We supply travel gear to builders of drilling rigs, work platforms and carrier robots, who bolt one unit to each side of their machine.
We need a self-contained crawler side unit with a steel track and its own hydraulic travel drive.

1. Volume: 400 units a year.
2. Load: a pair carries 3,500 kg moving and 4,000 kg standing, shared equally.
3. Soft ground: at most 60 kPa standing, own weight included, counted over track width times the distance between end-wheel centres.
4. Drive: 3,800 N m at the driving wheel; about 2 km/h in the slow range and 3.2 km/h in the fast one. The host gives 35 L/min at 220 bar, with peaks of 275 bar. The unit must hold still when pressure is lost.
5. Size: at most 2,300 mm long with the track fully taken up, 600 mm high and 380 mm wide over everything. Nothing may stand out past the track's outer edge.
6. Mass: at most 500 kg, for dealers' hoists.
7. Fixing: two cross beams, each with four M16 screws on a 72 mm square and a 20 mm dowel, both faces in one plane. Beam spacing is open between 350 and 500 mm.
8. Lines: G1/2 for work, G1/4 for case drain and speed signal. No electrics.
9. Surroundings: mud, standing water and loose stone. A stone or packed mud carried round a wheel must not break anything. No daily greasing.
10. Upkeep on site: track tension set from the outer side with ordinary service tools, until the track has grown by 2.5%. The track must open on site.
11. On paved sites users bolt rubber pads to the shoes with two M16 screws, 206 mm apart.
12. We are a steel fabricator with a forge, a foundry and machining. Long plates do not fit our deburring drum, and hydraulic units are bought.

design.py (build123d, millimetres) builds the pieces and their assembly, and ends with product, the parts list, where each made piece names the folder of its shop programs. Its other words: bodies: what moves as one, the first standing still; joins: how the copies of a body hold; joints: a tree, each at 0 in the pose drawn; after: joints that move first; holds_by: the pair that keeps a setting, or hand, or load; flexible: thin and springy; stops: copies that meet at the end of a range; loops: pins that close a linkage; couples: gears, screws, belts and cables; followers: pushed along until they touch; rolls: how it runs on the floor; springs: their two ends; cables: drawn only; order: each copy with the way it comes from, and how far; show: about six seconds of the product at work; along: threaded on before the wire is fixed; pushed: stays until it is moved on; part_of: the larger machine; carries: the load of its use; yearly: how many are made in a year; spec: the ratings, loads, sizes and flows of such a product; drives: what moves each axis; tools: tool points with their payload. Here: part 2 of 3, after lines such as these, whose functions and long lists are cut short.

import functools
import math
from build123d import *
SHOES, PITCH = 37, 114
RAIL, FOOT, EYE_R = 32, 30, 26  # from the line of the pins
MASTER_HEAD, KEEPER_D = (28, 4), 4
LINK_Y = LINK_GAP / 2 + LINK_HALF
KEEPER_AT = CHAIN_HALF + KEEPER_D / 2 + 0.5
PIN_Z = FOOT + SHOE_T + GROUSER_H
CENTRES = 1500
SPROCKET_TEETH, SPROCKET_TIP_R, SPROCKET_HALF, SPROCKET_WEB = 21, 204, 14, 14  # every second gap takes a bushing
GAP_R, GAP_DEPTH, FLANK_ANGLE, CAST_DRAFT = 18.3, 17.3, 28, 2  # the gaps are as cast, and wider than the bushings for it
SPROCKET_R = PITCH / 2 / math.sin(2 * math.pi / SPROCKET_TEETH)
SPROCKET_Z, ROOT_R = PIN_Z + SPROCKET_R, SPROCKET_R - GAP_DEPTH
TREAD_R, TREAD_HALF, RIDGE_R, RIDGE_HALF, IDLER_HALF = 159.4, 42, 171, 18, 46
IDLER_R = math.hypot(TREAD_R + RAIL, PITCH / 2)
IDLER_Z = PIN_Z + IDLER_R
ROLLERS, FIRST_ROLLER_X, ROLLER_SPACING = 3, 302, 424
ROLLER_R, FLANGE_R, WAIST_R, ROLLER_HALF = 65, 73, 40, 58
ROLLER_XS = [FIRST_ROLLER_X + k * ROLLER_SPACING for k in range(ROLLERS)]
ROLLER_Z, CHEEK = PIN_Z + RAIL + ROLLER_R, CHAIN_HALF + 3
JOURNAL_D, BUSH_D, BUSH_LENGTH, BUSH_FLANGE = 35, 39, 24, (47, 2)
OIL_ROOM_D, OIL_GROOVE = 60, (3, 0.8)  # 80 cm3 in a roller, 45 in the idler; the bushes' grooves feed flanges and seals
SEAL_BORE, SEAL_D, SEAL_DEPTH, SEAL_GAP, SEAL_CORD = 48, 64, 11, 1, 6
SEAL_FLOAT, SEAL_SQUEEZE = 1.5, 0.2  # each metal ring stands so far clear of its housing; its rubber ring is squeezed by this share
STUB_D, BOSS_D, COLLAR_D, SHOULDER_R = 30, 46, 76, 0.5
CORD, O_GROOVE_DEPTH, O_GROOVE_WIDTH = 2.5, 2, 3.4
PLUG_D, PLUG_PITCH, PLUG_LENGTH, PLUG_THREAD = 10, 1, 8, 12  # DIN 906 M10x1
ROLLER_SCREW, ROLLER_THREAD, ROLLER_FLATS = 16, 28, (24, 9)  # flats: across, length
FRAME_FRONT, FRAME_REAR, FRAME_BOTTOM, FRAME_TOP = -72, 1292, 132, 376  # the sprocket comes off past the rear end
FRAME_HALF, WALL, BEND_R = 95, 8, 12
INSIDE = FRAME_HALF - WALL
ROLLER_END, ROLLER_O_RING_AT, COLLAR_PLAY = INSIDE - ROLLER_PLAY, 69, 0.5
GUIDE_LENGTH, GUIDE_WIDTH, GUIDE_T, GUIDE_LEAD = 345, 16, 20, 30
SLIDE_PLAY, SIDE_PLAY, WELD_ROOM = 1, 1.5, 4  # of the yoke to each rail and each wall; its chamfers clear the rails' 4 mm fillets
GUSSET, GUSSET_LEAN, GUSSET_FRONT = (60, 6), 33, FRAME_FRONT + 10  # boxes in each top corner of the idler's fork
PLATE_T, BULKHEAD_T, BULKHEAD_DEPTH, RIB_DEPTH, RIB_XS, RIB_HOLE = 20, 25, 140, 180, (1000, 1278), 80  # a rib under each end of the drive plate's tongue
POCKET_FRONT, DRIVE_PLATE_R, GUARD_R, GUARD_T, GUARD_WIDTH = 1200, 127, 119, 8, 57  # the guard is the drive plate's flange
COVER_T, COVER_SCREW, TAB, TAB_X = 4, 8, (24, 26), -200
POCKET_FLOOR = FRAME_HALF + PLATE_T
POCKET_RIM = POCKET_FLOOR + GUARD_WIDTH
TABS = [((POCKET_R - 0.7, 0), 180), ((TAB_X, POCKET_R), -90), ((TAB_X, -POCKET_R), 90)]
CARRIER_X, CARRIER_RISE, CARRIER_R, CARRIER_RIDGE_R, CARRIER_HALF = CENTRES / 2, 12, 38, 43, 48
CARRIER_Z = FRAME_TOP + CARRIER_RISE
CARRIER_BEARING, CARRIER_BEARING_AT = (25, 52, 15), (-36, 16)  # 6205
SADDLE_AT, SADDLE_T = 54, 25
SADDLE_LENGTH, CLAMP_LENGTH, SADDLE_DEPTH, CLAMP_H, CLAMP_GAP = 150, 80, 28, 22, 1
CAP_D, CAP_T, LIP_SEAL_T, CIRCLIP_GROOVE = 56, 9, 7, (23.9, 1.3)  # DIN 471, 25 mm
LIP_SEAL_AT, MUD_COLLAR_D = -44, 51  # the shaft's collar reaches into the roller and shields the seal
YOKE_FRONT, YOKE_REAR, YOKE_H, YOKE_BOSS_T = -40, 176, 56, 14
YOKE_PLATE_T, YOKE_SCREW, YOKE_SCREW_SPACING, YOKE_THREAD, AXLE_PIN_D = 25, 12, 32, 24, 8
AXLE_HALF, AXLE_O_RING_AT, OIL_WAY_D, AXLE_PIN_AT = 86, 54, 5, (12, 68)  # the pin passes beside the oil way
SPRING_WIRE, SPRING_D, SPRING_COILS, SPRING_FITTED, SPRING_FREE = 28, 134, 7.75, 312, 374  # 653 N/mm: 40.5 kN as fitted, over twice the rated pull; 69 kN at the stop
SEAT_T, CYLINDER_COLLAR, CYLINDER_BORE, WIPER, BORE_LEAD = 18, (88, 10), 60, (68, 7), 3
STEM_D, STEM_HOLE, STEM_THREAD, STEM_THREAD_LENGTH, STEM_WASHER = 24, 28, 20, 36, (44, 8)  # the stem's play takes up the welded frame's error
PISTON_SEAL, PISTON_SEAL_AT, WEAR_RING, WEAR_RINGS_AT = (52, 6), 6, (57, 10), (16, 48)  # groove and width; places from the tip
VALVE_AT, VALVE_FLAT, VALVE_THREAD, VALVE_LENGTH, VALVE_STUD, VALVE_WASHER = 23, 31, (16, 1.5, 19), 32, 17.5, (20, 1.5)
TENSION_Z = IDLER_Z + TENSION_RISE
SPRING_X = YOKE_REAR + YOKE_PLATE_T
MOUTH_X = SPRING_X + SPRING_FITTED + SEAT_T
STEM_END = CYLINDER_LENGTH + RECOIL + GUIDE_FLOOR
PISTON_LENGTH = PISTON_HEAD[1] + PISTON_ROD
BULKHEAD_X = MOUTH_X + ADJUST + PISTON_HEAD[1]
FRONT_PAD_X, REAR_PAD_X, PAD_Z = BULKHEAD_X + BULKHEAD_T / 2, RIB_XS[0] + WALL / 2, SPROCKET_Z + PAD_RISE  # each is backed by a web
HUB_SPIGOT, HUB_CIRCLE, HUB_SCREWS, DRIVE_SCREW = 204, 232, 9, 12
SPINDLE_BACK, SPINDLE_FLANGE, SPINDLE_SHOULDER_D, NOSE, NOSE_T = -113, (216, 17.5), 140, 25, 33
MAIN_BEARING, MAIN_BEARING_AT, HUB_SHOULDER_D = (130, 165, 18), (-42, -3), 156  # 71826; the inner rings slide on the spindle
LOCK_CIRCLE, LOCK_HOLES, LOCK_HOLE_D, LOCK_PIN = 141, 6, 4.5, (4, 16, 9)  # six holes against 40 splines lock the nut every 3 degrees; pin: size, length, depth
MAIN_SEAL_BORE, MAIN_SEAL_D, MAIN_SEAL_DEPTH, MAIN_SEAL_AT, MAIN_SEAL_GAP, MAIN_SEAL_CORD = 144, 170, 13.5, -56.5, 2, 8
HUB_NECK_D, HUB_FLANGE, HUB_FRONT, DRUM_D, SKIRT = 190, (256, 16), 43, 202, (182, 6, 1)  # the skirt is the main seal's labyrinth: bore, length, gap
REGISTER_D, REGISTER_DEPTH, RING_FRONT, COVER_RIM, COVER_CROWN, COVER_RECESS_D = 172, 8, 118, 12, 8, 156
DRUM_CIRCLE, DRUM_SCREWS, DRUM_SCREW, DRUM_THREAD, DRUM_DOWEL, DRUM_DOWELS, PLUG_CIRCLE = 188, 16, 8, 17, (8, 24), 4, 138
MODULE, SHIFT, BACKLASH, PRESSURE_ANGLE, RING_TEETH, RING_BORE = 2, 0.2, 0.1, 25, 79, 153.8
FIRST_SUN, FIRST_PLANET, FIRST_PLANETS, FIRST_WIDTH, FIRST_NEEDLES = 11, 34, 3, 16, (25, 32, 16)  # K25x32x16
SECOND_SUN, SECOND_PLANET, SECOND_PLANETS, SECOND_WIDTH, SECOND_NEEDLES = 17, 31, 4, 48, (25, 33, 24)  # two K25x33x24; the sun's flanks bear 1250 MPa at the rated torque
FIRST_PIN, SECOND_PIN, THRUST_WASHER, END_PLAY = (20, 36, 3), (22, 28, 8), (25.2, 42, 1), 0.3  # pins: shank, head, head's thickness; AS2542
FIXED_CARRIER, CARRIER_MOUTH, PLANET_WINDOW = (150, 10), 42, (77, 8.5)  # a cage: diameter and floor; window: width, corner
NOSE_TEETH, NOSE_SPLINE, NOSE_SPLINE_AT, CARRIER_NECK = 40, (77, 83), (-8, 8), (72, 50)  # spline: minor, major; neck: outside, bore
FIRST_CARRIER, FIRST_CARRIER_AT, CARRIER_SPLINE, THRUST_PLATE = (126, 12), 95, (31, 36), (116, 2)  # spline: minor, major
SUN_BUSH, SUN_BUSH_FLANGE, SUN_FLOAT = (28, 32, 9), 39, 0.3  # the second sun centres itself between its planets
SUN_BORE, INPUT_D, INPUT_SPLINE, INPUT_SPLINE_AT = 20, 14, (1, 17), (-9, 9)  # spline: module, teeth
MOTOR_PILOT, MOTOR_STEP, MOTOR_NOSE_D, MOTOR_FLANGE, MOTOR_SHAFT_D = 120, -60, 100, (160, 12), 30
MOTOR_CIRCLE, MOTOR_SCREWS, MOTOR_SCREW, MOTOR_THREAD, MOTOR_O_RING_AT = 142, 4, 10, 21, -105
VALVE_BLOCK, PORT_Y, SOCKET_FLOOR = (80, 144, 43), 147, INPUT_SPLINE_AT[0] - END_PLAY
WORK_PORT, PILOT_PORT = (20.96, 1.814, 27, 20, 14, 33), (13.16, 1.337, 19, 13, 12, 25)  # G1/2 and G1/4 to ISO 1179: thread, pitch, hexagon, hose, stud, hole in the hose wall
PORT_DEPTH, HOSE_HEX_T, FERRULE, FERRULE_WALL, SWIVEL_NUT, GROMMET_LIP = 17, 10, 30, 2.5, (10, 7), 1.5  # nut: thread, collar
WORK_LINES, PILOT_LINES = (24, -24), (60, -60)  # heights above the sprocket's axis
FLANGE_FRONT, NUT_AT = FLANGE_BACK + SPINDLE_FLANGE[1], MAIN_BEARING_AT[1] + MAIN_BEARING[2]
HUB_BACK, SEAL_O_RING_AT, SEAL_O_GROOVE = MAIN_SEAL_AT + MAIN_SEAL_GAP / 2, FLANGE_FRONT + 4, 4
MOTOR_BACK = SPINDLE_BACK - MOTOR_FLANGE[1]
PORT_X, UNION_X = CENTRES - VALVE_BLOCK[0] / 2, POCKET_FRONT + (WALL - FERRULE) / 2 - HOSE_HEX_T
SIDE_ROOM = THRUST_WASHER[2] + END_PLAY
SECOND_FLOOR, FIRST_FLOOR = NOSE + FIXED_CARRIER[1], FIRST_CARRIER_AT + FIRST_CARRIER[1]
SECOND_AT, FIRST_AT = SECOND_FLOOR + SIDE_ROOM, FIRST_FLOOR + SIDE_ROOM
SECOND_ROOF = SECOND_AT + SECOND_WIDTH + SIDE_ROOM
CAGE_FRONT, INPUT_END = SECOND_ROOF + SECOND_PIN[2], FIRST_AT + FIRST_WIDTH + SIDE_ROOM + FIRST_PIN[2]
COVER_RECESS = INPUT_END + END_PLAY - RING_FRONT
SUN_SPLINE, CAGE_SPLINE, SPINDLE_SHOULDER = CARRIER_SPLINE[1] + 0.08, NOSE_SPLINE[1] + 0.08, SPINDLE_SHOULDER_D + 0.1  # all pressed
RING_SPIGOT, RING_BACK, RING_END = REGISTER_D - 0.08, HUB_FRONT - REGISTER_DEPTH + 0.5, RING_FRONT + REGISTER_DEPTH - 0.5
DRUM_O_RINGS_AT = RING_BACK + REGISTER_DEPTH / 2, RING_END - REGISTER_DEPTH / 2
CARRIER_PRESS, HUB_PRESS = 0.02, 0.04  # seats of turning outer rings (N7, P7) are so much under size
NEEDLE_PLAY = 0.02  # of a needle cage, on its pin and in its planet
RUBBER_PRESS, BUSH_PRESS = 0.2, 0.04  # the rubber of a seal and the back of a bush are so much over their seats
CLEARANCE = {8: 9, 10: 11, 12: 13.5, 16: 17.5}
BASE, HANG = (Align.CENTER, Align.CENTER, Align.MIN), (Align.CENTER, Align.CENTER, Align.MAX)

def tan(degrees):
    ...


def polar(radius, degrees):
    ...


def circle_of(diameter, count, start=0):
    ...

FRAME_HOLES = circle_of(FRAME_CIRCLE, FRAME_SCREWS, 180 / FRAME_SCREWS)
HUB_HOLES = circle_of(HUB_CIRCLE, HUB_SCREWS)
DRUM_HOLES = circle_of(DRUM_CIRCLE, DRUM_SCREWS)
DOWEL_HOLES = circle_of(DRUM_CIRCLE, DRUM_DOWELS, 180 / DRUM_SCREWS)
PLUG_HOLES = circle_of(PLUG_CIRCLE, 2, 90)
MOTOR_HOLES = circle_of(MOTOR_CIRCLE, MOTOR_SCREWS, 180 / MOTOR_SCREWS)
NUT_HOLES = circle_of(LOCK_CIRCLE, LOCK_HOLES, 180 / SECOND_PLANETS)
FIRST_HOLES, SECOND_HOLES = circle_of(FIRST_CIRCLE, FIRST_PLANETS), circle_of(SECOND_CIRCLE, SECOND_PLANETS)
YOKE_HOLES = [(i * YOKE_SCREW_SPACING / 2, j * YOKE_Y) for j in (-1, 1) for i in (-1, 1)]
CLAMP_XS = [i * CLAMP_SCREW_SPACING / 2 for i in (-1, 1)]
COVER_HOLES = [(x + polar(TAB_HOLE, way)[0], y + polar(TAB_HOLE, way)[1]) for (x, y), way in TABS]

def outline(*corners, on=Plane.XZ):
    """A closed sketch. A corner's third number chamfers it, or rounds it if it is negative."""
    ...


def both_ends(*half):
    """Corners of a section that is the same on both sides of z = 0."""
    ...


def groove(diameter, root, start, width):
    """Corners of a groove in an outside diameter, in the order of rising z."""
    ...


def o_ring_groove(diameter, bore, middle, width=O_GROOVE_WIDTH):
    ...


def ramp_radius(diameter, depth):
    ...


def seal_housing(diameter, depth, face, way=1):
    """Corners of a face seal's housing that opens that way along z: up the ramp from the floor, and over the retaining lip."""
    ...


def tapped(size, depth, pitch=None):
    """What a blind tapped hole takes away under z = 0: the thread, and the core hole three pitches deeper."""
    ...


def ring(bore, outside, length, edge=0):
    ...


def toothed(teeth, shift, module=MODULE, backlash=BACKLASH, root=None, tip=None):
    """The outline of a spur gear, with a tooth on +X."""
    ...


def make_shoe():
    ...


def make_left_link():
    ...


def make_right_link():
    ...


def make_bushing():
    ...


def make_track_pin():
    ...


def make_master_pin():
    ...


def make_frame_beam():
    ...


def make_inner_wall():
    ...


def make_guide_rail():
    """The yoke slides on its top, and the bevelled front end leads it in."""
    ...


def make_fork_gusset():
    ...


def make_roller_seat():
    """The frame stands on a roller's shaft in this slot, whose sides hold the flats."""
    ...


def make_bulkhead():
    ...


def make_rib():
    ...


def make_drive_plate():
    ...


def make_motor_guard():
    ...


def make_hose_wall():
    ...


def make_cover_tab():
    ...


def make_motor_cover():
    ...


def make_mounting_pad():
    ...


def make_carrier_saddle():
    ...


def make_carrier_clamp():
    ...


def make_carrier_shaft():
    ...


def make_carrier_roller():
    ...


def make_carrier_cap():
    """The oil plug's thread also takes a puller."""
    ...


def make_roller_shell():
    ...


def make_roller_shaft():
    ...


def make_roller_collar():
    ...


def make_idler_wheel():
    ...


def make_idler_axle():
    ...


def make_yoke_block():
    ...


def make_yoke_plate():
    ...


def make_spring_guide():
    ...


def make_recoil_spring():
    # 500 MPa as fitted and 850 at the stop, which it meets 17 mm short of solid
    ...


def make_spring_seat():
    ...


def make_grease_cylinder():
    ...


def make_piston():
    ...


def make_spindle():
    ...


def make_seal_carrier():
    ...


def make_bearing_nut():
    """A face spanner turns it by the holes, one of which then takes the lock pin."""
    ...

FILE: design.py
def make_hub():
    face, back, spigot = -SPROCKET_WEB / 2, -SPROCKET_WEB / 2 - HUB_FLANGE[1], HUB_SPIGOT / 2 - 0.1
    seat, shoulder, register = (MAIN_BEARING[1] - HUB_PRESS) / 2, HUB_SHOULDER_D / 2, HUB_FRONT - REGISTER_DEPTH
    inner, outer, seal = MAIN_BEARING_AT[0] + MAIN_BEARING[2], MAIN_BEARING_AT[1], HUB_BACK + MAIN_SEAL_DEPTH
    with BuildPart() as hub:
        revolve(outline((seat, seal), (ramp_radius(MAIN_SEAL_D, MAIN_SEAL_DEPTH - 1), seal - 1), *seal_housing(MAIN_SEAL_D, MAIN_SEAL_DEPTH, HUB_BACK, -1)[1:],
                        (SKIRT[0] / 2, HUB_BACK), (SKIRT[0] / 2, HUB_BACK - SKIRT[1], 0.5), (HUB_NECK_D / 2, HUB_BACK - SKIRT[1], 0.5),
                        (HUB_NECK_D / 2, back, -4), (HUB_FLANGE[0] / 2, back, 1), (HUB_FLANGE[0] / 2, face, 1),
                        (spigot, face), (spigot, 10), (DRUM_D / 2, 13), (DRUM_D / 2, HUB_FRONT, 0.5), (REGISTER_D / 2, HUB_FRONT, 1), (REGISTER_D / 2, register),
                        (seat, register, 1), (seat, outer), (shoulder, outer), (shoulder, inner), (seat, inner)))
        with Locations(HUB_HOLES):
            Hole(DRIVE_SCREW / 2)
        with Locations([(x, y, HUB_FRONT) for x, y in DRUM_HOLES]):
            add(tapped(DRUM_SCREW, DRUM_THREAD), mode=Mode.SUBTRACT)
        with Locations([(x, y, HUB_FRONT) for x, y in DOWEL_HOLES]):
            CounterSinkHole(DRUM_DOWEL[0] / 2, DRUM_DOWEL[0] / 2 + 0.5, DRUM_DOWEL[1] / 2, 90)
    return hub.part


def ring_teeth():
    return toothed(RING_TEETH, -SHIFT, backlash=-BACKLASH, root=RING_BORE / 2, tip=MODULE * (RING_TEETH / 2 + 1.25 - SHIFT))


def ring_blank():
    spigot = RING_SPIGOT / 2
    with BuildPart() as blank:
        revolve(outline((RING_BORE / 2, RING_BACK), (spigot, RING_BACK, 0.5), *o_ring_groove(RING_SPIGOT, REGISTER_D, DRUM_O_RINGS_AT[0]), (spigot, HUB_FRONT),
                        (DRUM_D / 2, HUB_FRONT, 0.5), (DRUM_D / 2, RING_FRONT, 0.5), (spigot, RING_FRONT), *o_ring_groove(RING_SPIGOT, REGISTER_D, DRUM_O_RINGS_AT[1]),
                        (spigot, RING_END, 0.5), (RING_BORE / 2, RING_END)))
    return blank.part


def make_ring_gear():
    with BuildPart() as gear:
        add(ring_blank())
        extrude(ring_teeth(), RING_END, mode=Mode.SUBTRACT)
        with Locations(DRUM_HOLES):
            Hole(CLEARANCE[DRUM_SCREW] / 2)
        with Locations([Location((x, y, HUB_FRONT), (180, 0, 0)) for x, y in DOWEL_HOLES]):
            CounterSinkHole(DRUM_DOWEL[0] / 2, DRUM_DOWEL[0] / 2 + 0.5, DRUM_DOWEL[1] / 2 + 1, 90)
    return gear.part


def make_drive_cover():
    seat, floor, rim = THRUST_PLATE[0] / 2 + 0.5, COVER_RECESS + THRUST_PLATE[1], DRUM_CIRCLE / 2 - DRUM_SCREW
    with BuildPart() as cover:
        revolve(outline((0, floor), (seat, floor), (seat, COVER_RECESS, 0.5), (COVER_RECESS_D / 2, COVER_RECESS, -2), (COVER_RECESS_D / 2, REGISTER_DEPTH),
                        (REGISTER_D / 2, REGISTER_DEPTH), (REGISTER_D / 2, 0, 1),
                        (DRUM_D / 2, 0, 0.5), (DRUM_D / 2, COVER_RIM, 0.5), (rim, COVER_RIM), (rim, COVER_RIM + COVER_CROWN, -3), (0, COVER_RIM + COVER_CROWN)))
        with Locations(DRUM_HOLES):
            Hole(CLEARANCE[DRUM_SCREW] / 2)
        with Locations(PLUG_HOLES):
            Hole(PLUG_D / 2)
    return cover.part


def sprocket_casting(stock=0):
    """The sprocket with its teeth as cast, a gap on +X, and stock in the bore and on both bolting faces."""
    seat, face, web, root = HUB_FLANGE[0] / 2 + 2, SPROCKET_WEB / 2 + stock, SPROCKET_WEB / 2 - 1, ROOT_R
    bore, lean, depth = HUB_SPIGOT / 2 - stock, tan(CAST_DRAFT), 2 * GAP_R
    with BuildSketch(Plane.XY.offset(-SPROCKET_HALF)) as gap:
        with BuildLine():
            flare = GAP_R + SPROCKET_HALF * lean
            seat_arc = CenterArc((ROOT_R + GAP_R, 0), flare, 90 + FLANK_ANGLE, 180 - 2 * FLANK_ANGLE)
            Polyline(seat_arc @ 1, seat_arc @ 1 + polar(depth, -FLANK_ANGLE), seat_arc @ 0 + polar(depth, FLANK_ANGLE), seat_arc @ 0)
        make_face()
    half_gap = extrude(gap.sketch, SPROCKET_HALF, taper=CAST_DRAFT, mode=Mode.PRIVATE)
    half = [(bore + (face * lean if stock else 0), face), (seat - stock, face), (seat + 1, web, -3), (root - 24, web, -8), (root - 14, SPROCKET_HALF, -4),
            (SPROCKET_R - 4, SPROCKET_HALF), (SPROCKET_TIP_R - 11 * lean, 11, -2)]
    with BuildPart() as wheel:
        revolve(outline((bore, 0), *both_ends(*half)[:len(half)], (SPROCKET_TIP_R, 0), *both_ends(*half)[len(half):], on=Plane.XZ.rotated((0, 0, 180))))
        with PolarLocations(0, SPROCKET_TEETH):
            add(half_gap + mirror(half_gap, Plane.XY, mode=Mode.PRIVATE), mode=Mode.SUBTRACT)
    return wheel.part


def make_sprocket():
    with BuildPart() as wheel:
        add(sprocket_casting())
        with Locations(Location((0, 0, -SPROCKET_WEB / 2), (180, 0, 0))):
            CounterSinkHole(HUB_SPIGOT / 2, HUB_SPIGOT / 2 + 1, counter_sink_angle=90)
        with Locations(HUB_HOLES):
            Hole(CLEARANCE[DRIVE_SCREW] / 2)
    return wheel.part


def fixed_carrier_blank():
    rim, (back, neck), (outside, bore), seat = FIXED_CARRIER[0] / 2, NOSE_SPLINE_AT, CARRIER_NECK, SUN_BUSH[1] / 2
    with BuildPart() as blank:
        revolve(outline((bore / 2, back, 1), (CAGE_SPLINE / 2, back, 1), *groove(CAGE_SPLINE, outside, neck, NOSE - neck)[:3], (rim, NOSE, 0.5), (rim, CAGE_FRONT, 1),
                        (CARRIER_MOUTH / 2, CAGE_FRONT, 1), (CARRIER_MOUTH / 2, SECOND_FLOOR), (seat, SECOND_FLOOR, 0.5), (seat, NOSE - 2), (bore / 2, NOSE - 2)))
    return blank.part


def make_fixed_carrier():
    """A cage in one piece: it holds each pin at both ends, and its spline passes the torque to the spindle."""
    with BuildPart() as carrier:
        add(fixed_carrier_blank())
        extrude(Plane.XY.offset(NOSE_SPLINE_AT[0]) * tooth_gaps(NOSE_TEETH, 0), NOSE_SPLINE_AT[1] - NOSE_SPLINE_AT[0], mode=Mode.SUBTRACT)
        for side in (Plane.XZ, Plane.YZ):
            with BuildSketch(side):
                with Locations((0, (SECOND_FLOOR + SECOND_ROOF) / 2)):
                    RectangleRounded(PLANET_WINDOW[0], SECOND_ROOF - SECOND_FLOOR, PLANET_WINDOW[1])
            extrude(amount=FIXED_CARRIER[0], both=True, mode=Mode.SUBTRACT)
        with Locations([(x, y, CAGE_FRONT) for x, y in SECOND_HOLES]):
            CounterSinkHole(SECOND_PIN[1] / 2, SECOND_PIN[1] / 2 + 0.5, SECOND_PIN[2] + 1, 90)
        with Locations([(x, y, SECOND_FLOOR) for x, y in SECOND_HOLES]):
            CounterSinkHole(SECOND_PIN[0] / 2, SECOND_PIN[0] / 2 + 0.5, FIXED_CARRIER[1] + 1, 90)
        with Locations(Location((*NUT_HOLES[0], NOSE), (180, 0, 0))):
            Hole(LOCK_PIN[0] / 2, LOCK_PIN[2] + 2)
    return carrier.part


def make_thrust_plate():
    """It lies in the cover, and stops the input sun and the heads of the first stage's pins."""
    with BuildPart() as plate:
        Cylinder(THRUST_PLATE[0] / 2, THRUST_PLATE[1], align=BASE)
    return plate.part


def carrier_spline():
    return toothed(SECOND_SUN, SHIFT, backlash=BACKLASH / 2, root=CARRIER_SPLINE[0] / 2, tip=CARRIER_SPLINE[1] / 2)


def make_first_carrier():
    diameter, thickness = FIRST_CARRIER
    with BuildPart() as carrier:
        add(ring(CARRIER_SPLINE[0], diameter, thickness, 0.5))
        extrude(carrier_spline(), thickness, mode=Mode.SUBTRACT)
        with Locations([(x, y, thickness) for x, y in FIRST_HOLES]):
            CounterSinkHole(FIRST_PIN[0] / 2, FIRST_PIN[0] / 2 + 0.5, counter_sink_angle=90)
    return carrier.part


def tip_radius(teeth, shift, module=MODULE):
    return module * (teeth / 2 + 1 + shift)


def tooth_gaps(teeth, shift, module=MODULE):
    """What the hob takes from a blank."""
    return Face(Wire.make_circle(tip_radius(teeth, shift, module) + 2)) - toothed(teeth, shift, module, tip=tip_radius(teeth, shift, module) + 0.05)


def planet_blank(teeth, width, needles):
    return ring(needles[1] + NEEDLE_PLAY, 2 * tip_radius(teeth, -SHIFT), width, 0.5)


def planet(teeth, width, needles):
    with BuildPart() as gear:
        add(planet_blank(teeth, width, needles))
        extrude(tooth_gaps(teeth, -SHIFT), width, mode=Mode.SUBTRACT)
    return gear.part


def make_first_planet():
    return planet(FIRST_PLANET, FIRST_WIDTH, FIRST_NEEDLES)


def make_second_planet():
    return planet(SECOND_PLANET, SECOND_WIDTH, SECOND_NEEDLES)


def planet_pin(pin, length, width, needles):
    """A headed pin whose shoulder, at z = 0, stops on its carrier."""
    shank, journal, head, neck = pin[0] / 2 + 0.02, (needles[0] - NEEDLE_PLAY) / 2, pin[1] / 2 + 0.02, width + 2 * SIDE_ROOM
    with BuildPart() as part:
        revolve(outline((0, -length), (shank, -length, 0.8), (shank, 0, -SHOULDER_R), (journal, 0, 0.5), (journal, neck, -SHOULDER_R), (head, neck, 0.5),
                        (head, neck + pin[2], 0.5), (0, neck + pin[2])))
    return part.part


def make_first_planet_pin():
    return planet_pin(FIRST_PIN, FIRST_CARRIER[1] - 0.5, FIRST_WIDTH, FIRST_NEEDLES)


def make_second_planet_pin():
    return planet_pin(SECOND_PIN, FIXED_CARRIER[1] - 0.5, SECOND_WIDTH, SECOND_NEEDLES)


def second_sun_blank():
    tip, tail, spline, back, front = tip_radius(SECOND_SUN, SHIFT), SUN_BUSH[0] / 2 - SUN_FLOAT, SUN_SPLINE / 2, SECOND_FLOOR - SUN_BUSH[2], FIRST_FLOOR
    with BuildPart() as blank:
        revolve(outline((SUN_BORE / 2, back, 0.5), (tail, back, 0.8), (tail, SECOND_AT, -SHOULDER_R), (tip, SECOND_AT, 0.5), (tip, FIRST_CARRIER_AT), (spline, FIRST_CARRIER_AT),
                        (spline, front, 0.5), (SUN_BORE / 2, front, 0.5)))
    return blank.part


def make_second_sun():
    with BuildPart() as sun:
        add(second_sun_blank())
        extrude(Plane.XY.offset(SECOND_AT) * tooth_gaps(SECOND_SUN, SHIFT), FIRST_AT - SECOND_AT, mode=Mode.SUBTRACT)
    return sun.part


def input_sun_blank():
    tip, spline, shaft = tip_radius(FIRST_SUN, SHIFT), tip_radius(INPUT_SPLINE[1], 0, INPUT_SPLINE[0]), INPUT_D / 2
    (back, neck), front = INPUT_SPLINE_AT, FIRST_AT + FIRST_WIDTH
    with BuildPart() as blank:
        revolve(outline((0, back), (spline, back, 1), (spline, neck), (shaft, neck + 3), (shaft, FIRST_AT, -1.5), (tip, FIRST_AT, 0.5), (tip, front, 0.5), (shaft + 1, front),
                        (shaft, INPUT_END), (0, INPUT_END)))
    return blank.part


def make_input_sun():
    with BuildPart() as sun:
        add(input_sun_blank())
        extrude(Plane.XY.offset(FIRST_AT) * tooth_gaps(FIRST_SUN, SHIFT), FIRST_WIDTH, mode=Mode.SUBTRACT)
        extrude(Plane.XY.offset(INPUT_SPLINE_AT[0]) * tooth_gaps(INPUT_SPLINE[1], 0, INPUT_SPLINE[0]), INPUT_SPLINE_AT[1] + 3 - INPUT_SPLINE_AT[0], mode=Mode.SUBTRACT)
    return sun.part


# ================================================================ bought parts
PORTS = [(port, height) for port, lines in ((WORK_PORT, WORK_LINES), (PILOT_PORT, PILOT_LINES)) for height in lines]
BARREL, BRAKE_DISCS = (-108, -62), (-80, -74, -68)  # stations in the motor


def make_motor_case():
    pilot, shaft, front = MOTOR_PILOT - 0.06, MOTOR_SHAFT_D / 2, NOSE - NOSE_T - 4
    with BuildPart() as case:
        revolve(outline((0, MOTOR_BACK), (MOTOR_FLANGE[0] / 2, MOTOR_BACK, 1), (MOTOR_FLANGE[0] / 2, SPINDLE_BACK), (pilot / 2, SPINDLE_BACK),
                        *o_ring_groove(pilot, MOTOR_PILOT, MOTOR_O_RING_AT), (pilot / 2, MOTOR_STEP - 1), (MOTOR_NOSE_D / 2, MOTOR_STEP + 6), (MOTOR_NOSE_D / 2, front, 2),
                        (shaft, front), (shaft, -30), (42, -30), (42, BARREL[1] - 2), (52, BARREL[1] - 2), (52, BRAKE_DISCS[0] - 2), (42, BRAKE_DISCS[0] - 2),
                        (42, BARREL[0] - 0.1), (shaft, BARREL[0] - 0.1), (shaft, MOTOR_BACK + 5), (0, MOTOR_BACK + 5)))
        with BuildSketch(Plane.XY.offset(MOTOR_BACK)):
            RectangleRounded(*VALVE_BLOCK[:2], 6)
        extrude(amount=-VALVE_BLOCK[2])
        with Locations(MOTOR_HOLES):
            Hole(CLEARANCE[MOTOR_SCREW] / 2)
        for port, height in PORTS:
            with Locations(Location((-VALVE_BLOCK[0] / 2, height, -PORT_Y), (0, 90, 0))):
                Hole(port[0] / 2, PORT_DEPTH)
    return case.part


def make_motor_rotor():
    shaft, end = MOTOR_SHAFT_D / 2 - 0.04, INPUT_SPLINE_AT[1] + 1
    discs = [corner for at in BRAKE_DISCS for corner in groove(76, 100, at, 2.5)]
    with BuildPart() as rotor:
        revolve(outline((0, MOTOR_BACK + 6), (shaft, MOTOR_BACK + 6), (shaft, BARREL[0]), (38, BARREL[0]), *discs, (38, BARREL[1]), (shaft, BARREL[1]),
                        (shaft, -36), (shaft + 5, -36), (shaft + 5, -30.2), (shaft, -30.2), (shaft, end, 1), (0, end)))
        with Locations([(x, y, BARREL[1]) for x, y in circle_of(54, 9)]):
            Cylinder(6.5, 20, align=BASE)
        socket = toothed(INPUT_SPLINE[1], 0, INPUT_SPLINE[0], backlash=0, root=7.6, tip=9.6)
        extrude(Plane.XY.offset(end) * socket, SOCKET_FLOOR - end, mode=Mode.SUBTRACT)
    return rotor.part


def make_main_bearing_inner():
    bore, outside, width = MAIN_BEARING
    with BuildPart() as inner:
        add(ring(bore, bore + 11, width))
        with Locations((0, 0, width / 2)):
            Torus((bore + outside) / 4, 5)  # the row of balls
    return inner.part


def make_main_bearing_outer():
    bore, outside, width = MAIN_BEARING
    with BuildPart() as outer:
        add(ring(outside - 11, outside, width))
        with Locations((0, 0, width / 2)):
            Torus((bore + outside) / 4, 5.05, mode=Mode.SUBTRACT)
    return outer.part


def face_seal(bore, diameter, depth, gap, cord):
    """One half of a face seal, its lapped face at z = 0: the metal ring, and the rubber ring that wedges between its cone and the housing's ramp."""
    rim, flange, length, squeezed = diameter / 2 - SEAL_FLOAT, cord / 3, depth + gap / 2 - SEAL_FLOAT, cord * (1 - SEAL_SQUEEZE)
    cone, middle = lambda z: ramp_radius(diameter, z - gap / 2) - squeezed, (flange + length) / 2
    with BuildPart() as metal:
        revolve(outline((bore / 2, 0.4), (rim - 3, 0), (rim, 0), (rim, flange), (cone(flange), flange, -1), (cone(length), length, 0.5), (bore / 2, length)))
    with BuildPart() as rubber:
        with Locations((0, 0, middle)):
            Torus(cone(middle) + squeezed / 2, cord / 2)
    return metal.part, rubber.part


def flanged_bush(bore, seat, length, flange, thickness):
    back = (seat + BUSH_PRESS) / 2
    with BuildPart() as bush:
        revolve(outline((bore / 2, -length), (back, -length, 0.6), (back, 0), (flange / 2, 0), (flange / 2, thickness), (bore / 2, thickness, 0.3)))
    return bush.part


def make_bush():
    width, depth = OIL_GROOVE
    with BuildPart() as bush:
        add(flanged_bush(JOURNAL_D, BUSH_D, BUSH_LENGTH, *BUSH_FLANGE))
        Box(JOURNAL_D + 2 * depth, width, 3 * BUSH_LENGTH, mode=Mode.SUBTRACT)
        with Locations((0, 0, BUSH_FLANGE[1])):
            Box(2 * BUSH_D, width, 2 * depth, mode=Mode.SUBTRACT)
    return bush.part


def o_ring(bore):
    """The ring that seals that bore from a groove in the shaft."""
    with BuildPart() as part:
        Torus(bore / 2 - O_GROOVE_DEPTH + CORD / 2, CORD / 2)
    return part.part


def hexagon(across):
    with BuildSketch() as sketch:
        RegularPolygon(across / 2, 6, major_radius=False)
    return sketch.sketch


def cap_screw(size, length):
    head, key = {8: (13, 6), 10: (16, 8), 12: (18, 10)}[size]
    with BuildPart() as screw:
        revolve(outline((0, -length), (size / 2, -length, 0.6), (size / 2, 0), (head / 2, 0), (head / 2, size, size / 10), (0, size)))
        extrude(Plane.XY.offset(size) * hexagon(key), -0.55 * size, mode=Mode.SUBTRACT)
    return screw.part


def hexagon_bolt(size, length):
    across, height = {8: (13, 5.3), 16: (24, 10)}[size]
    with BuildPart() as bolt:
        extrude(hexagon(across), height)
        revolve(outline((0, 0), (across, 0), (across / 2, height), (0, height)), mode=Mode.INTERSECT)
        revolve(outline((0, -length), (size / 2, -length, 0.6), (size / 2, 0), (0, 0)))
    return bolt.part


def nut(size, across, height, insert=0):
    with BuildPart() as part:
        extrude(hexagon(across), height)
        if insert:
            Cylinder(0.47 * across, height + insert, align=BASE)
        Hole(size / 2)
    return part.part


def make_oil_plug():
    with BuildPart() as plug:
        Cylinder(PLUG_D / 2, PLUG_LENGTH, align=HANG)
        extrude(hexagon(5), -4, mode=Mode.SUBTRACT)
    return plug.part


def make_circlip():
    with BuildPart() as clip:
        add(ring(CIRCLIP_GROOVE[0], CIRCLIP_GROOVE[0] + 6, CIRCLIP_GROOVE[1] - 0.1))
        Box(CIRCLIP_GROOVE[0], 3, 4, align=(Align.MIN, Align.CENTER, Align.CENTER), mode=Mode.SUBTRACT)
    return clip.part


def make_wear_ring():
    with BuildPart() as band:
        add(ring(WEAR_RING[0], CYLINDER_BORE - 0.06, WEAR_RING[1]))
        Box(CYLINDER_BORE, 2, 2 * WEAR_RING[1], align=(Align.MIN, Align.CENTER, Align.CENTER), mode=Mode.SUBTRACT)
    return band.part


def make_grease_valve():
    with BuildPart() as valve:
        extrude(hexagon(19), VALVE_LENGTH)
        Cylinder(VALVE_THREAD[0] / 2, VALVE_STUD, align=HANG)
        Hole(2)
        with Locations((0, 0, VALVE_LENGTH)):
            Hole(PLUG_D / 2, PLUG_LENGTH)
    return valve.part


def make_grease_nipple():
    with BuildPart() as nipple:
        revolve(outline((0, -5.5), (PLUG_D / 2, -5.5), (PLUG_D / 2, 4), (2.4, 5), (2.4, 7), (3.25, 8.5), (2.2, 10.5), (0, 10.5)))
        extrude(hexagon(11), 4)
        Hole(1)
    return nipple.part


def port_adapter(port):
    thread, _, across, hose, stud, _ = port
    with BuildPart() as adapter:
        extrude(hexagon(across), HOSE_HEX_T)
        with Locations((0, 0, HOSE_HEX_T / 2)):
            Cylinder(thread / 2, HOSE_HEX_T + 2 * stud)
        Hole(hose / 4)
    return adapter.part


def hose_end(port):
    """A swivel nut and its ferrule; the cone seats on the adapter's nose at z = 0."""
    (thread, _, across, hose, *_), (depth, collar) = port, SWIVEL_NUT
    with BuildPart() as end:
        extrude(Plane.XY.offset(-depth) * hexagon(across), depth + collar)
        Cylinder(thread / 2, depth, align=HANG, mode=Mode.SUBTRACT)
        Cylinder(hose / 2 + FERRULE_WALL, collar + FERRULE, align=BASE)
        Hole(hose / 4)
    return end.part


def hose_union(port):
    thread, _, across, hose, stud, _ = port
    with BuildPart() as end:
        extrude(hexagon(across), HOSE_HEX_T)
        Cylinder(thread / 2, stud, align=HANG)
        Cylinder(hose / 2 + FERRULE_WALL, HOSE_HEX_T + FERRULE, align=BASE)
        Hole(hose / 4)
    return end.part


def grommet(port):
    bore, hole = port[3] / 2 + FERRULE_WALL - RUBBER_PRESS, port[5] / 2 + RUBBER_PRESS
    with BuildPart() as part:
        revolve(outline(*both_ends((bore, WALL / 2 + GROMMET_LIP, 0.5), (hole + GROMMET_LIP, WALL / 2 + GROMMET_LIP, 1), (hole + GROMMET_LIP, WALL / 2), (hole, WALL / 2))))
    return part.part


# ================================================================ how the track lies on its wheels
SPROCKET_STEP = 720 / SPROCKET_TEETH  # degrees for one pitch of track
WRAP_R, WRAP_I = math.pi * SPROCKET_R, math.pi * IDLER_R
LOOP = WRAP_R + WRAP_I + 2 * CENTRES


def track_line(run, crest, slack):
    """The pins' path in X and Z: up round the sprocket, over the carrier roller, down round the idler and back along the ground.
    Slack hangs in the upper run; where the loop is too short, the idler gives way on its spring."""
    sag, idler = math.sqrt(max(slack, 0) * CARRIER_X * 3 / 16), max(-slack, 0) / 2
    run %= LOOP
    if run < WRAP_R:
        return CENTRES + SPROCKET_R * math.sin(run / SPROCKET_R), SPROCKET_Z - SPROCKET_R * math.cos(run / SPROCKET_R)
    if (run := run - WRAP_R) < CENTRES:
        x = CENTRES - run * (1 - idler / CENTRES)
        end_x, end_z = (CENTRES, SPROCKET_Z + SPROCKET_R) if x > CARRIER_X else (idler, IDLER_Z + IDLER_R)
        share = (x - CARRIER_X) / (end_x - CARRIER_X)
        return x, crest + (end_z - crest) * share - 4 * sag * share * (1 - share)
    if (run := run - CENTRES) < WRAP_I:
        return idler - IDLER_R * math.sin(run / IDLER_R), IDLER_Z + IDLER_R * math.cos(run / IDLER_R)
    return idler + (run - WRAP_I) * (1 - idler / CENTRES), PIN_Z


def distance_to_link(point, a, b):
    along = ((point[0] - a[0]) * (b[0] - a[0]) + (point[1] - a[1]) * (b[1] - a[1])) / PITCH ** 2
    along = min(max(along, 0), 1)
    return math.dist(point, (a[0] + along * (b[0] - a[0]), a[1] + along * (b[1] - a[1])))

@functools.cache
def closed_loop(turn):
    """The pins and the loop's slack with the sprocket turned so far, the upper run resting on the carrier roller."""
    start, crest, slack = SPROCKET_R * math.radians(90 - SPROCKET_STEP / 2 + turn), CARRIER_Z + CARRIER_R + RAIL, 0
    for _ in range(15):
        run, pins = start, [track_line(start, crest, slack)]
        for _ in range(SHOES):
            run += PITCH
            while abs(short := PITCH - math.dist(pins[-1], track_line(run, crest, slack))) > 1e-6:
                run += short
            pins.append(track_line(run, crest, slack))
        crest += CARRIER_R + RAIL - min(distance_to_link((CARRIER_X, CARRIER_Z), a, b) for a, b in zip(pins, pins[1:]))
        slack += run - start - LOOP
    return pins, slack


def track(turn=0):
    """Each link's bushing as (x, z, heading)."""
    pins = closed_loop(turn)[0]
    return [(*a, math.degrees(math.atan2(b[1] - a[1], b[0] - a[0]))) for a, b in zip(pins, pins[1:])]


def bends(turn=0):
    """The angle between each link and the one before it."""
    links = track(turn)
    return [(links[k][2] - links[k - 1][2] + 180) % 360 - 180 for k in range(SHOES)]


# ================================================================ places
OUTBOARD, FLIP, REARWARD = Rot(90, 0, 0), Rot(180, 0, 0), Rot(0, 90, 0)
SIDES = (Location(), FLIP)
MASTER, SPLICE = 22, 16  # the link whose pin closes the loop, below the idler; the one whose pin joins the chain's two lengths on the press


def axle(x, z):
    return Pos(x, 0, z) * OUTBOARD


def tension(x):
    return Pos(x, 0, TENSION_Z) * REARWARD


def planet_turn(place, teeth):
    """How a planet stands at that place on its carrier, to mesh with the ring."""
    return math.degrees(math.atan2(place[1], place[0])) * (1 - RING_TEETH / teeth)


if __name__ == "__main__":
    links = [axle(x, z) * Rot(0, 0, heading) for x, z, heading in track()]
    idler, drive, carrier = axle(0, IDLER_Z), axle(CENTRES, SPROCKET_Z), axle(CARRIER_X, CARRIER_Z)
    rollers = [axle(x, ROLLER_Z) for x in ROLLER_XS]
    roller_ends = [roller * side for roller in rollers for side in SIDES]
    hub_faces = [*[idler * side * Pos(0, 0, IDLER_HALF) for side in SIDES], *[end * Pos(0, 0, ROLLER_HALF) for end in roller_ends]]
    saddle = carrier * Pos(0, 0, -SADDLE_AT - SADDLE_T)
    yoke = Pos(YOKE_REAR, 0, IDLER_Z) * REARWARD
    piston_tip = tension(BULKHEAD_X - PISTON_LENGTH)
    valve = Pos(BULKHEAD_X - VALVE_AT, -VALVE_FLAT - VALVE_WASHER[1], TENSION_Z) * OUTBOARD
    master = links[MASTER - 1] * Pos(PITCH, 0, 0)
    port = lambda height: Pos(PORT_X, PORT_Y, SPROCKET_Z + height) * Rot(0, -90, 0) * Rot(0, 0, 90)
    union = lambda height, x=UNION_X: Pos(x, PORT_Y, SPROCKET_Z + height) * REARWARD
    gusset_drop, gusset_reach = polar(GUSSET[0] / 2, GUSSET_LEAN)

    shoe, left_link, right_link, bushing, track_pin = make_shoe(), make_left_link(), make_right_link(), make_bushing(), make_track_pin()
    guide_rail, fork_gusset, roller_seat, rib, cover_tab = make_guide_rail(), make_fork_gusset(), make_roller_seat(), make_rib(), make_cover_tab()
    roller_shell, roller_shaft, roller_collar, yoke_block = make_roller_shell(), make_roller_shaft(), make_roller_collar(), make_yoke_block()
    first_planet, second_planet, first_pin, second_pin = make_first_planet(), make_second_planet(), make_first_planet_pin(), make_second_planet_pin()
    bush, oil_plug, dowel, shaft_o_ring, drum_o_ring = make_bush(), make_oil_plug(), ring(5, *DRUM_DOWEL, 0.5), o_ring(STUB_D), o_ring(REGISTER_D)
    seal, toric = face_seal(SEAL_BORE, SEAL_D, SEAL_DEPTH, SEAL_GAP, SEAL_CORD)
    main_seal, main_toric = face_seal(MAIN_SEAL_BORE, MAIN_SEAL_D, MAIN_SEAL_DEPTH, MAIN_SEAL_GAP, MAIN_SEAL_CORD)
    main_inner, main_outer, first_needles, second_needles = make_main_bearing_inner(), make_main_bearing_outer(), ring(*FIRST_NEEDLES, 0.5), ring(*SECOND_NEEDLES, 0.5)
    carrier_inner, carrier_outer = ring(CARRIER_BEARING[0], 33.6, CARRIER_BEARING[2]), ring(33.7, *CARRIER_BEARING[1:])
    axle_pin, wear_ring, roller_washer = ring(5, AXLE_PIN_D, YOKE_H - 6, 0.5), make_wear_ring(), ring(17, 30, 3)
    thrust_washer, lock_washer = ring(*THRUST_WASHER, 0.3), ring(13, 19.5, 2)
    roller_bolt, cover_bolt, drum_screw = hexagon_bolt(ROLLER_SCREW, 35), hexagon_bolt(COVER_SCREW, 12), cap_screw(DRUM_SCREW, 100)
    m10x30, m10x35 = cap_screw(10, 30), cap_screw(10, 35)
    m12x30, m12x35, m12x45 = (cap_screw(12, length) for length in (30, 35, 45))
    work_adapter, work_end, work_union, work_grommet = (part(WORK_PORT) for part in (port_adapter, hose_end, hose_union, grommet))
    pilot_adapter, pilot_end, pilot_union, pilot_grommet = (part(PILOT_PORT) for part in (port_adapter, hose_end, hose_union, grommet))

    assembly = Compound(children=[
        Location() * make_frame_beam(),  # Frame beam-1
        Pos(0, FRAME_HALF, 0) * OUTBOARD * make_inner_wall(),  # Inner wall-1
        *[Pos(FRAME_FRONT, i * (INSIDE - GUIDE_WIDTH / 2), IDLER_Z) * side * Pos(0, 0, -YOKE_H / 2 - SLIDE_PLAY - GUIDE_T / 2) * guide_rail for i in (-1, 1) for side in SIDES],  # Guide rail
        *[Pos(GUSSET_FRONT, i * (INSIDE - gusset_reach), FRAME_TOP - WALL - gusset_drop) * Rot(i * (GUSSET_LEAN - 90), 0, 0) * fork_gusset for i in (-1, 1)],  # Fork gusset
        *[roller * Pos(0, 0, at) * roller_seat for roller in rollers for at in (INSIDE - WALL, -INSIDE)],  # Roller seat
        tension(BULKHEAD_X) * make_bulkhead(),  # Bulkhead-1
        *[tension(x) * rib for x in RIB_XS],  # Rib
        drive * Pos(0, 0, -FRAME_HALF) * make_drive_plate(),  # Drive plate-1
        drive * Pos(0, 0, -POCKET_RIM) * make_motor_guard(),  # Motor guard-1
        Pos(POCKET_FRONT, PORT_Y, SPROCKET_Z) * REARWARD * make_hose_wall(),  # Hose wall-1
        *[drive * Pos(*at, -POCKET_RIM) * Rot(0, 0, way) * cover_tab for at, way in TABS],  # Cover tab
        drive * Pos(0, 0, -POCKET_RIM - COVER_T) * make_motor_cover(),  # Motor cover-1
        *[drive * Pos(*at, -POCKET_RIM - COVER_T) * FLIP * cover_bolt for at in COVER_HOLES],  # Cover bolt
        axle(FRONT_PAD_X, PAD_Z) * Pos(0, 0, -FRAME_HALF) * FLIP * make_mounting_pad(),  # Mounting pad-1

        saddle * make_carrier_saddle(),  # Carrier saddle-1
        saddle * make_carrier_clamp(),  # Carrier clamp-1
        *[saddle * Pos(x, CLAMP_H, SADDLE_T / 2) * Rot(-90, 0, 0) * m10x35 for x in CLAMP_XS],  # Clamp screw
        carrier * make_carrier_shaft(),  # Carrier shaft-1
        carrier * make_carrier_roller(),  # Carrier roller-1
        carrier * Pos(0, 0, CARRIER_HALF - CAP_T) * make_carrier_cap(),  # Carrier cap-1
        *[carrier * Pos(0, 0, at) * carrier_inner for at in CARRIER_BEARING_AT],  # Carrier bearing inner
        *[carrier * Pos(0, 0, at) * carrier_outer for at in CARRIER_BEARING_AT],  # Carrier bearing outer
        carrier * Pos(0, 0, LIP_SEAL_AT) * ring(STUB_D - 2 * RUBBER_PRESS, CARRIER_BEARING[1] + RUBBER_PRESS, LIP_SEAL_T),  # Lip seal-1
        carrier * Pos(0, 0, CARRIER_BEARING_AT[1] + CARRIER_BEARING[2]) * make_circlip(),  # Circlip-1

        *[roller * roller_shell for roller in rollers],  # Roller shell
        *[roller * roller_shaft for roller in rollers],  # Roller shaft
        *[face * roller_collar for face in hub_faces[2:]],  # Roller collar
        *[end * Pos(0, 0, FRAME_HALF) * roller_washer for end in roller_ends],  # Roller washer
        *[end * Pos(0, 0, FRAME_HALF + 3) * roller_bolt for end in roller_ends],  # Roller bolt
        *[face * Pos(0, 0, -SEAL_DEPTH) * bush for face in hub_faces],  # Bush
        *[face * Pos(0, 0, SEAL_GAP / 2) * FLIP * seal for face in hub_faces],  # Running seal ring
        *[face * Pos(0, 0, SEAL_GAP / 2) * seal for face in hub_faces],  # Standing seal ring
        *[face * Pos(0, 0, SEAL_GAP / 2) * FLIP * toric for face in hub_faces],  # Running toric ring
        *[face * Pos(0, 0, SEAL_GAP / 2) * toric for face in hub_faces],  # Standing toric ring
        *[idler * side * Pos(0, 0, AXLE_O_RING_AT) * shaft_o_ring for side in SIDES],  # Shaft O-ring
        *[end * Pos(0, 0, ROLLER_O_RING_AT) * shaft_o_ring for end in roller_ends],  # Shaft O-ring
        *[roller * Pos(WAIST_R - 1, 0, 0) * REARWARD * oil_plug for roller in rollers],  # Oil plug
        idler * Pos(0, 0, AXLE_HALF) * oil_plug,  # Oil plug-4
        *[drive * Pos(*at, RING_FRONT + COVER_RIM + COVER_CROWN) * oil_plug for at in PLUG_HOLES],  # Oil plug
        carrier * Pos(0, 0, CARRIER_HALF) * oil_plug,  # Oil plug-7

        idler * make_idler_wheel(),  # Idler wheel-1
        idler * make_idler_axle(),  # Idler axle-1
        *[idler * side * yoke_block for side in SIDES],  # Yoke block
        *[Pos(AXLE_PIN_AT[0], side * AXLE_PIN_AT[1], IDLER_Z - YOKE_H / 2 + 3) * axle_pin for side in (-1, 1)],  # Axle pin
        yoke * make_yoke_plate(),  # Yoke plate-1
        *[yoke * Pos(*at, YOKE_PLATE_T) * m12x45 for at in YOKE_HOLES],  # Yoke screw
        tension(SPRING_X) * make_spring_guide(),  # Spring guide-1
        tension(SPRING_X) * make_recoil_spring(),  # Recoil spring-1
        tension(SPRING_X + SPRING_FITTED) * make_spring_seat(),  # Spring seat-1
        tension(MOUTH_X) * make_grease_cylinder(),  # Grease cylinder-1
        tension(MOUTH_X - WIPER[1]) * ring(CYLINDER_BORE - 1, WIPER[0] + RUBBER_PRESS, WIPER[1], 0.5),  # Wiper-1
        tension(MOUTH_X - STEM_END) * FLIP * ring(STEM_THREAD + 1, *STEM_WASHER),  # Stem washer-1
        tension(MOUTH_X - STEM_END - STEM_WASHER[1]) * FLIP * nut(STEM_THREAD, 30, 18, 6),  # Stem nut-1
        tension(BULKHEAD_X) * make_piston(),  # Piston-1
        piston_tip * Pos(0, 0, PISTON_SEAL_AT + 0.5) * ring(PISTON_SEAL[0], CYLINDER_BORE + 1, PISTON_SEAL[1], 1),  # Piston seal-1
        *[piston_tip * Pos(0, 0, at) * wear_ring for at in WEAR_RINGS_AT],  # Wear ring
        valve * FLIP * ring(VALVE_THREAD[0] + 0.2, *VALVE_WASHER),  # Valve washer-1
        valve * make_grease_valve(),  # Grease valve-1
        valve * Pos(0, 0, VALVE_LENGTH) * make_grease_nipple(),  # Grease nipple-1

        drive * make_spindle(),  # Spindle-1
        *[drive * Pos(*at, -POCKET_FLOOR) * FLIP * m12x35 for at in FRAME_HOLES],  # Spindle screw
        drive * Pos(0, 0, SEAL_O_RING_AT) * o_ring(SPINDLE_SHOULDER_D),  # Spindle O-ring-1
        drive * make_seal_carrier(),  # Seal carrier-1
        drive * Pos(0, 0, MAIN_SEAL_AT) * FLIP * main_seal,  # Standing main seal ring-1
        drive * Pos(0, 0, MAIN_SEAL_AT) * main_seal,  # Running main seal ring-1
        drive * Pos(0, 0, MAIN_SEAL_AT) * FLIP * main_toric,  # Standing main toric ring-1
        drive * Pos(0, 0, MAIN_SEAL_AT) * main_toric,  # Running main toric ring-1
        *[drive * Pos(0, 0, at) * main_inner for at in MAIN_BEARING_AT],  # Main bearing inner
        *[drive * Pos(0, 0, at) * main_outer for at in MAIN_BEARING_AT],  # Main bearing outer
        drive * Pos(0, 0, NUT_AT) * make_bearing_nut(),  # Bearing nut-1
        drive * make_hub(),  # Hub-1
        drive * make_sprocket(),  # Sprocket-1
        *[drive * Pos(*at, SPROCKET_WEB / 2) * lock_washer for at in HUB_HOLES],  # Lock washer
        *[drive * Pos(*at, SPROCKET_WEB / 2 + 2) * m12x30 for at in HUB_HOLES],  # Sprocket screw
        drive * make_ring_gear(),  # Ring gear-1
        *[drive * Pos(*at, HUB_FRONT - DRUM_DOWEL[1] / 2) * dowel for at in DOWEL_HOLES],  # Dowel
        *[drive * Pos(0, 0, at) * drum_o_ring for at in DRUM_O_RINGS_AT],  # Drum O-ring
        drive * Pos(0, 0, RING_FRONT) * make_drive_cover(),  # Drive cover-1
        *[drive * Pos(*at, RING_FRONT + COVER_RIM) * drum_screw for at in DRUM_HOLES],  # Drum screw
        drive * Pos(0, 0, RING_FRONT + COVER_RECESS) * make_thrust_plate(),  # Thrust plate-1
        drive * make_fixed_carrier(),  # Fixed carrier-1
        drive * Pos(*NUT_HOLES[0], NOSE + LOCK_PIN[2]) * FLIP * ring(2.4, *LOCK_PIN[:2], 0.3),  # Lock pin-1
        drive * Pos(0, 0, SECOND_FLOOR) * flanged_bush(*SUN_BUSH, SUN_BUSH_FLANGE, THRUST_WASHER[2]),  # Sun bush-1
        *[drive * Pos(*at, z) * thrust_washer for at in SECOND_HOLES for z in (SECOND_FLOOR, SECOND_AT + SECOND_WIDTH + END_PLAY)],  # Second thrust washer
        *[drive * Pos(*at, z) * thrust_washer for at in FIRST_HOLES for z in (FIRST_FLOOR, FIRST_AT + FIRST_WIDTH + END_PLAY)],  # First thrust washer
        *[drive * Pos(*at, SECOND_FLOOR) * second_pin for at in SECOND_HOLES],  # Second planet pin
        *[drive * Pos(*at, SECOND_AT) * Rot(0, 0, planet_turn(at, SECOND_PLANET)) * second_planet for at in SECOND_HOLES],  # Second planet
        *[drive * Pos(*at, SECOND_AT + row * SECOND_NEEDLES[2]) * second_needles for at in SECOND_HOLES for row in (0, 1)],  # Second needle bearing
        drive * make_second_sun(),  # Second sun-1
        drive * Pos(0, 0, FIRST_CARRIER_AT) * make_first_carrier(),  # First carrier-1
        *[drive * Pos(*at, FIRST_FLOOR) * first_pin for at in FIRST_HOLES],  # First planet pin
        *[drive * Pos(*at, FIRST_AT) * Rot(0, 0, planet_turn(at, FIRST_PLANET)) * first_planet for at in FIRST_HOLES],  # First planet
        *[drive * Pos(*at, FIRST_AT) * first_needles for at in FIRST_HOLES],  # First needle bearing
        drive * Rot(0, 0, 180) * make_input_sun(),  # Input sun-1
        drive * make_motor_case(),  # Motor case-1
        drive * Rot(0, 0, 180) * make_motor_rotor(),  # Motor rotor-1
        drive * Pos(0, 0, MOTOR_O_RING_AT) * o_ring(MOTOR_PILOT),  # Motor O-ring-1
        *[drive * Pos(*at, MOTOR_BACK) * FLIP * m10x30 for at in MOTOR_HOLES],  # Motor screw
        *[port(height) * work_adapter for height in WORK_LINES],  # Work adapter
        *[port(height) * pilot_adapter for height in PILOT_LINES],  # Pilot adapter
        *[port(height) * Pos(0, 0, HOSE_HEX_T + WORK_PORT[4]) * work_end for height in WORK_LINES],  # Work hose end
        *[port(height) * Pos(0, 0, HOSE_HEX_T + PILOT_PORT[4]) * pilot_end for height in PILOT_LINES],  # Pilot hose end
        *[union(height) * work_union for height in WORK_LINES],  # Work union
        *[union(height) * pilot_union for height in PILOT_LINES],  # Pilot union
        *[union(height, POCKET_FRONT + WALL / 2) * work_grommet for height in WORK_LINES],  # Work grommet
        *[union(height, POCKET_FRONT + WALL / 2) * pilot_grommet for height in PILOT_LINES],  # Pilot grommet

        *[link * Pos(PITCH / 2, -FOOT, 0) * OUTBOARD * shoe for link in links],  # Shoe
        *[link * Pos(0, 0, LINK_Y) * left_link for link in links],  # Left link
        *[link * Pos(0, 0, -LINK_Y) * right_link for link in links],  # Right link
        *[link * bushing for link in links],  # Bushing
        *[link * Pos(PITCH, 0, 0) * track_pin for k, link in enumerate(links, 1) if k != MASTER],  # Track pin
        master * make_master_pin(),  # Master pin-1
        master * Pos(-15, 0, -KEEPER_AT) * REARWARD * ring(2.4, KEEPER_D, 30, 0.3),  # Keeper pin-1
    ])


# ================================================================ product
def copies(piece, *numbers):
    return [f"{piece}-{n}" for n in numbers]


def upto(count):
    return range(1, count + 1)


def made(piece, material, finish, **more):
    return {piece: {"folder": piece.lower().replace(" ", "_"), "material": material, "finish": finish, **more}}


def thread(male, size, pitch, start, end):
    return {"male": male, "d": size, "pitch": pitch, "from": list(start), "to": list(end)}


def fitting(name, port, stud):
    return {"bought": name, "finish": "zinc steel", "material": "steel", "threads": [thread(True, *port[:2], (0, 0, 0), (0, 0, -stud))]}


def hinge(name, on, moves, x, z, y=0, **more):
    return {"name": name, "type": "hinge", "on": on, "moves": moves, "at": [x, y, z], "axis": OUT, **more}


def put(names, way=None, travel=150, **more):
    return {"put": [names] if isinstance(names, str) else names, **({"from": list(way), "travel": travel} if way else {}), **more}


def group(name, *steps):
    return {"group": name, "steps": list(steps)}


def pin_of(link):
    return "Master pin-1" if link == MASTER else f"Track pin-{link - (link > MASTER)}"


def along_link(k, turned=0, length=1):
    x, z = polar(length, track()[k - 1][2] + turned)
    return [x, 0, z]


def segment(k):
    """Both links are welded to the shoe; the segment is hardened and honed as one, and then takes its bushing."""
    return group(f"segment {k}", put(f"Shoe-{k}"), put([f"Right link-{k}", f"Left link-{k}"], along_link(k, 90), 40), put(f"Bushing-{k}", OUT, 190))


def pin_on(k):
    """On the track press, segment k straddles the bushing of the next one and takes its pin."""
    return [put(f"@segment {k}", along_link(k, 180), 80), put(pin_of(k), OUT, 200)]


def seal_half(kind, n):
    """The rubber ring is stretched onto its metal ring."""
    return group(f"{kind} seal {n}", put(f"{kind} seal ring-{n}"), put(f"{kind} toric ring-{n}", seal_way(kind, n, -1), 20))


def seal_way(kind, n, sense=1):
    """The way that the lapped face of that half looks."""
    return [0, sense * (-1) ** (n + kind.startswith("Standing") + kind.endswith("main")), 0]


def seat_seal(kind, n):
    return put(f"@{kind} seal {n}", seal_way(kind, n), 110)


def sealed_ends(first):
    """The running halves of the face seals and the O-rings go onto both ends of a shaft."""
    return [step for n, way in ((first, OUT), (first + 1, IN)) for step in (seat_seal("Running", n), put(f"Shaft O-ring-{n}", way, 50))]


def roller_steps(k):
    near, far = 2 * k - 1, 2 * k
    return [*[group(f"collar {n}", put(f"Roller collar-{n}"), seat_seal("Standing", n + 2)) for n in (near, far)],
            group(f"roller {k}", put(f"Roller shell-{k}"), put(f"Bush-{near + 2}", OUT, 50), put(f"Bush-{far + 2}", IN, 50), put(f"Roller shaft-{k}", OUT, 170), *sealed_ends(near + 2),
                  put(f"@collar {near}", OUT, 50), put(f"@collar {far}", IN, 50), put(f"Oil plug-{k}", REAR, 50)),
            put(f"@roller {k}", DOWN), put(f"Roller washer-{near}", OUT, 20), put(f"Roller bolt-{near}", OUT, 50), put(f"Roller washer-{far}", IN, 20), put(f"Roller bolt-{far}", IN, 50)]


def needles_of(stage, k):
    return copies(f"{stage} needle bearing", *((2 * k - 1, 2 * k) if stage == "Second" else (k,)))


def first_planet_steps(k):
    """Washers, needles and planet are threaded on the pin, which is pressed into the carrier."""
    stack = [f"First thrust washer-{2 * k}", *needles_of("First", k), f"First planet-{k}", f"First thrust washer-{2 * k - 1}"]
    return [group(f"first planet {k}", put(f"First planet pin-{k}"), *[put(name, IN, 40) for name in stack]), put(f"@first planet {k}", OUT, 60)]


def second_planet_steps(k):
    """The planet slides in through its window with needles and washers, and the pin is pressed through them."""
    x, z = polar(1, 360 * (k - 1) / SECOND_PLANETS)
    stack = [f"Second planet-{k}", *needles_of("Second", k), f"Second thrust washer-{2 * k}"]
    return [group(f"second planet {k}", put(f"Second thrust washer-{2 * k - 1}"), *[put(name, OUT, 60) for name in stack]),
            put(f"@second planet {k}", [x, 0, z], 70), put(f"Second planet pin-{k}", OUT, 80)]


def hose(port, height):
    """Straight from the hose wall to the motor; its union slides in the grommet as the pressure changes its length."""
    front, rear = UNION_X + HOSE_HEX_T + FERRULE, PORT_X - HOSE_HEX_T - port[4] - SWIVEL_NUT[1] - FERRULE
    return {"d": port[3], "finish": "black rubber", "through": [["frame", [x, PORT_Y, SPROCKET_Z + height], REAR] for x in (front, rear)]}


def hose_pieces(kind, size, bore, port):
    steel, stud = {"finish": "zinc steel", "material": "steel"}, port[4]
    return {f"{kind} adapter": {"bought": f"port adapter {size} to {size} with 60 degree cone, ISO 8434-6", **steel,
                                "threads": [thread(True, *port[:2], (0, 0, 0), (0, 0, -stud)), thread(True, *port[:2], (0, 0, HOSE_HEX_T), (0, 0, HOSE_HEX_T + stud))]},
            f"{kind} hose end": {"bought": f"swaged hose end with swivel nut {size}, {bore}", **steel, "threads": [thread(False, *port[:2], (0, 0, -SWIVEL_NUT[0]), (0, 0, 0))]},
            f"{kind} union": {**fitting(f"swaged hose end {size} male, {bore}", port, stud), "hosted": True},
            f"{kind} grommet": {"bought": f"split grommet {port[3] + 2 * FERRULE_WALL:g}x{port[5]}x{WALL}", "finish": "black rubber", "material": "rubber NBR"}}


def hose_steps(kind, n):
    """The whole hose is fed through the wall, swivel nut first."""
    return [put(f"{kind} adapter-{n}", FRONT, 30), put([f"{kind} hose end-{n}", f"{kind} union-{n}"], FRONT, 260), put(f"{kind} grommet-{n}", REAR, 30)]


def driving(steps):
    turn, travel = steps * SPROCKET_STEP / STEPS_A_PITCH, steps * PITCH / STEPS_A_PITCH
    return {"sprocket": turn, "roll": travel, "recoil": min(closed_loop(turn)[1], 0) / 2, "idler": 2 * math.degrees(math.asin(PITCH / 2 / IDLER_R)) * travel / PITCH, "carrier roller": math.degrees(travel / CARRIER_R),
            **{f"roller {k}": math.degrees(travel / ROLLER_R) for k in upto(ROLLERS)},
            **{f"track hinge {k}": round(now - drawn, 4) for k, now, drawn in list(zip(upto(SHOES), bends(turn), bends()))[1:]}}


OUT, IN, UP, DOWN, FRONT, REAR = [0, -1, 0], [0, 1, 0], [0, 0, 1], [0, 0, -1], [-1, 0, 0], [1, 0, 0]
GREY, BLACK, STEEL = "#3e4a56 paint", "#161718 paint", "steel"
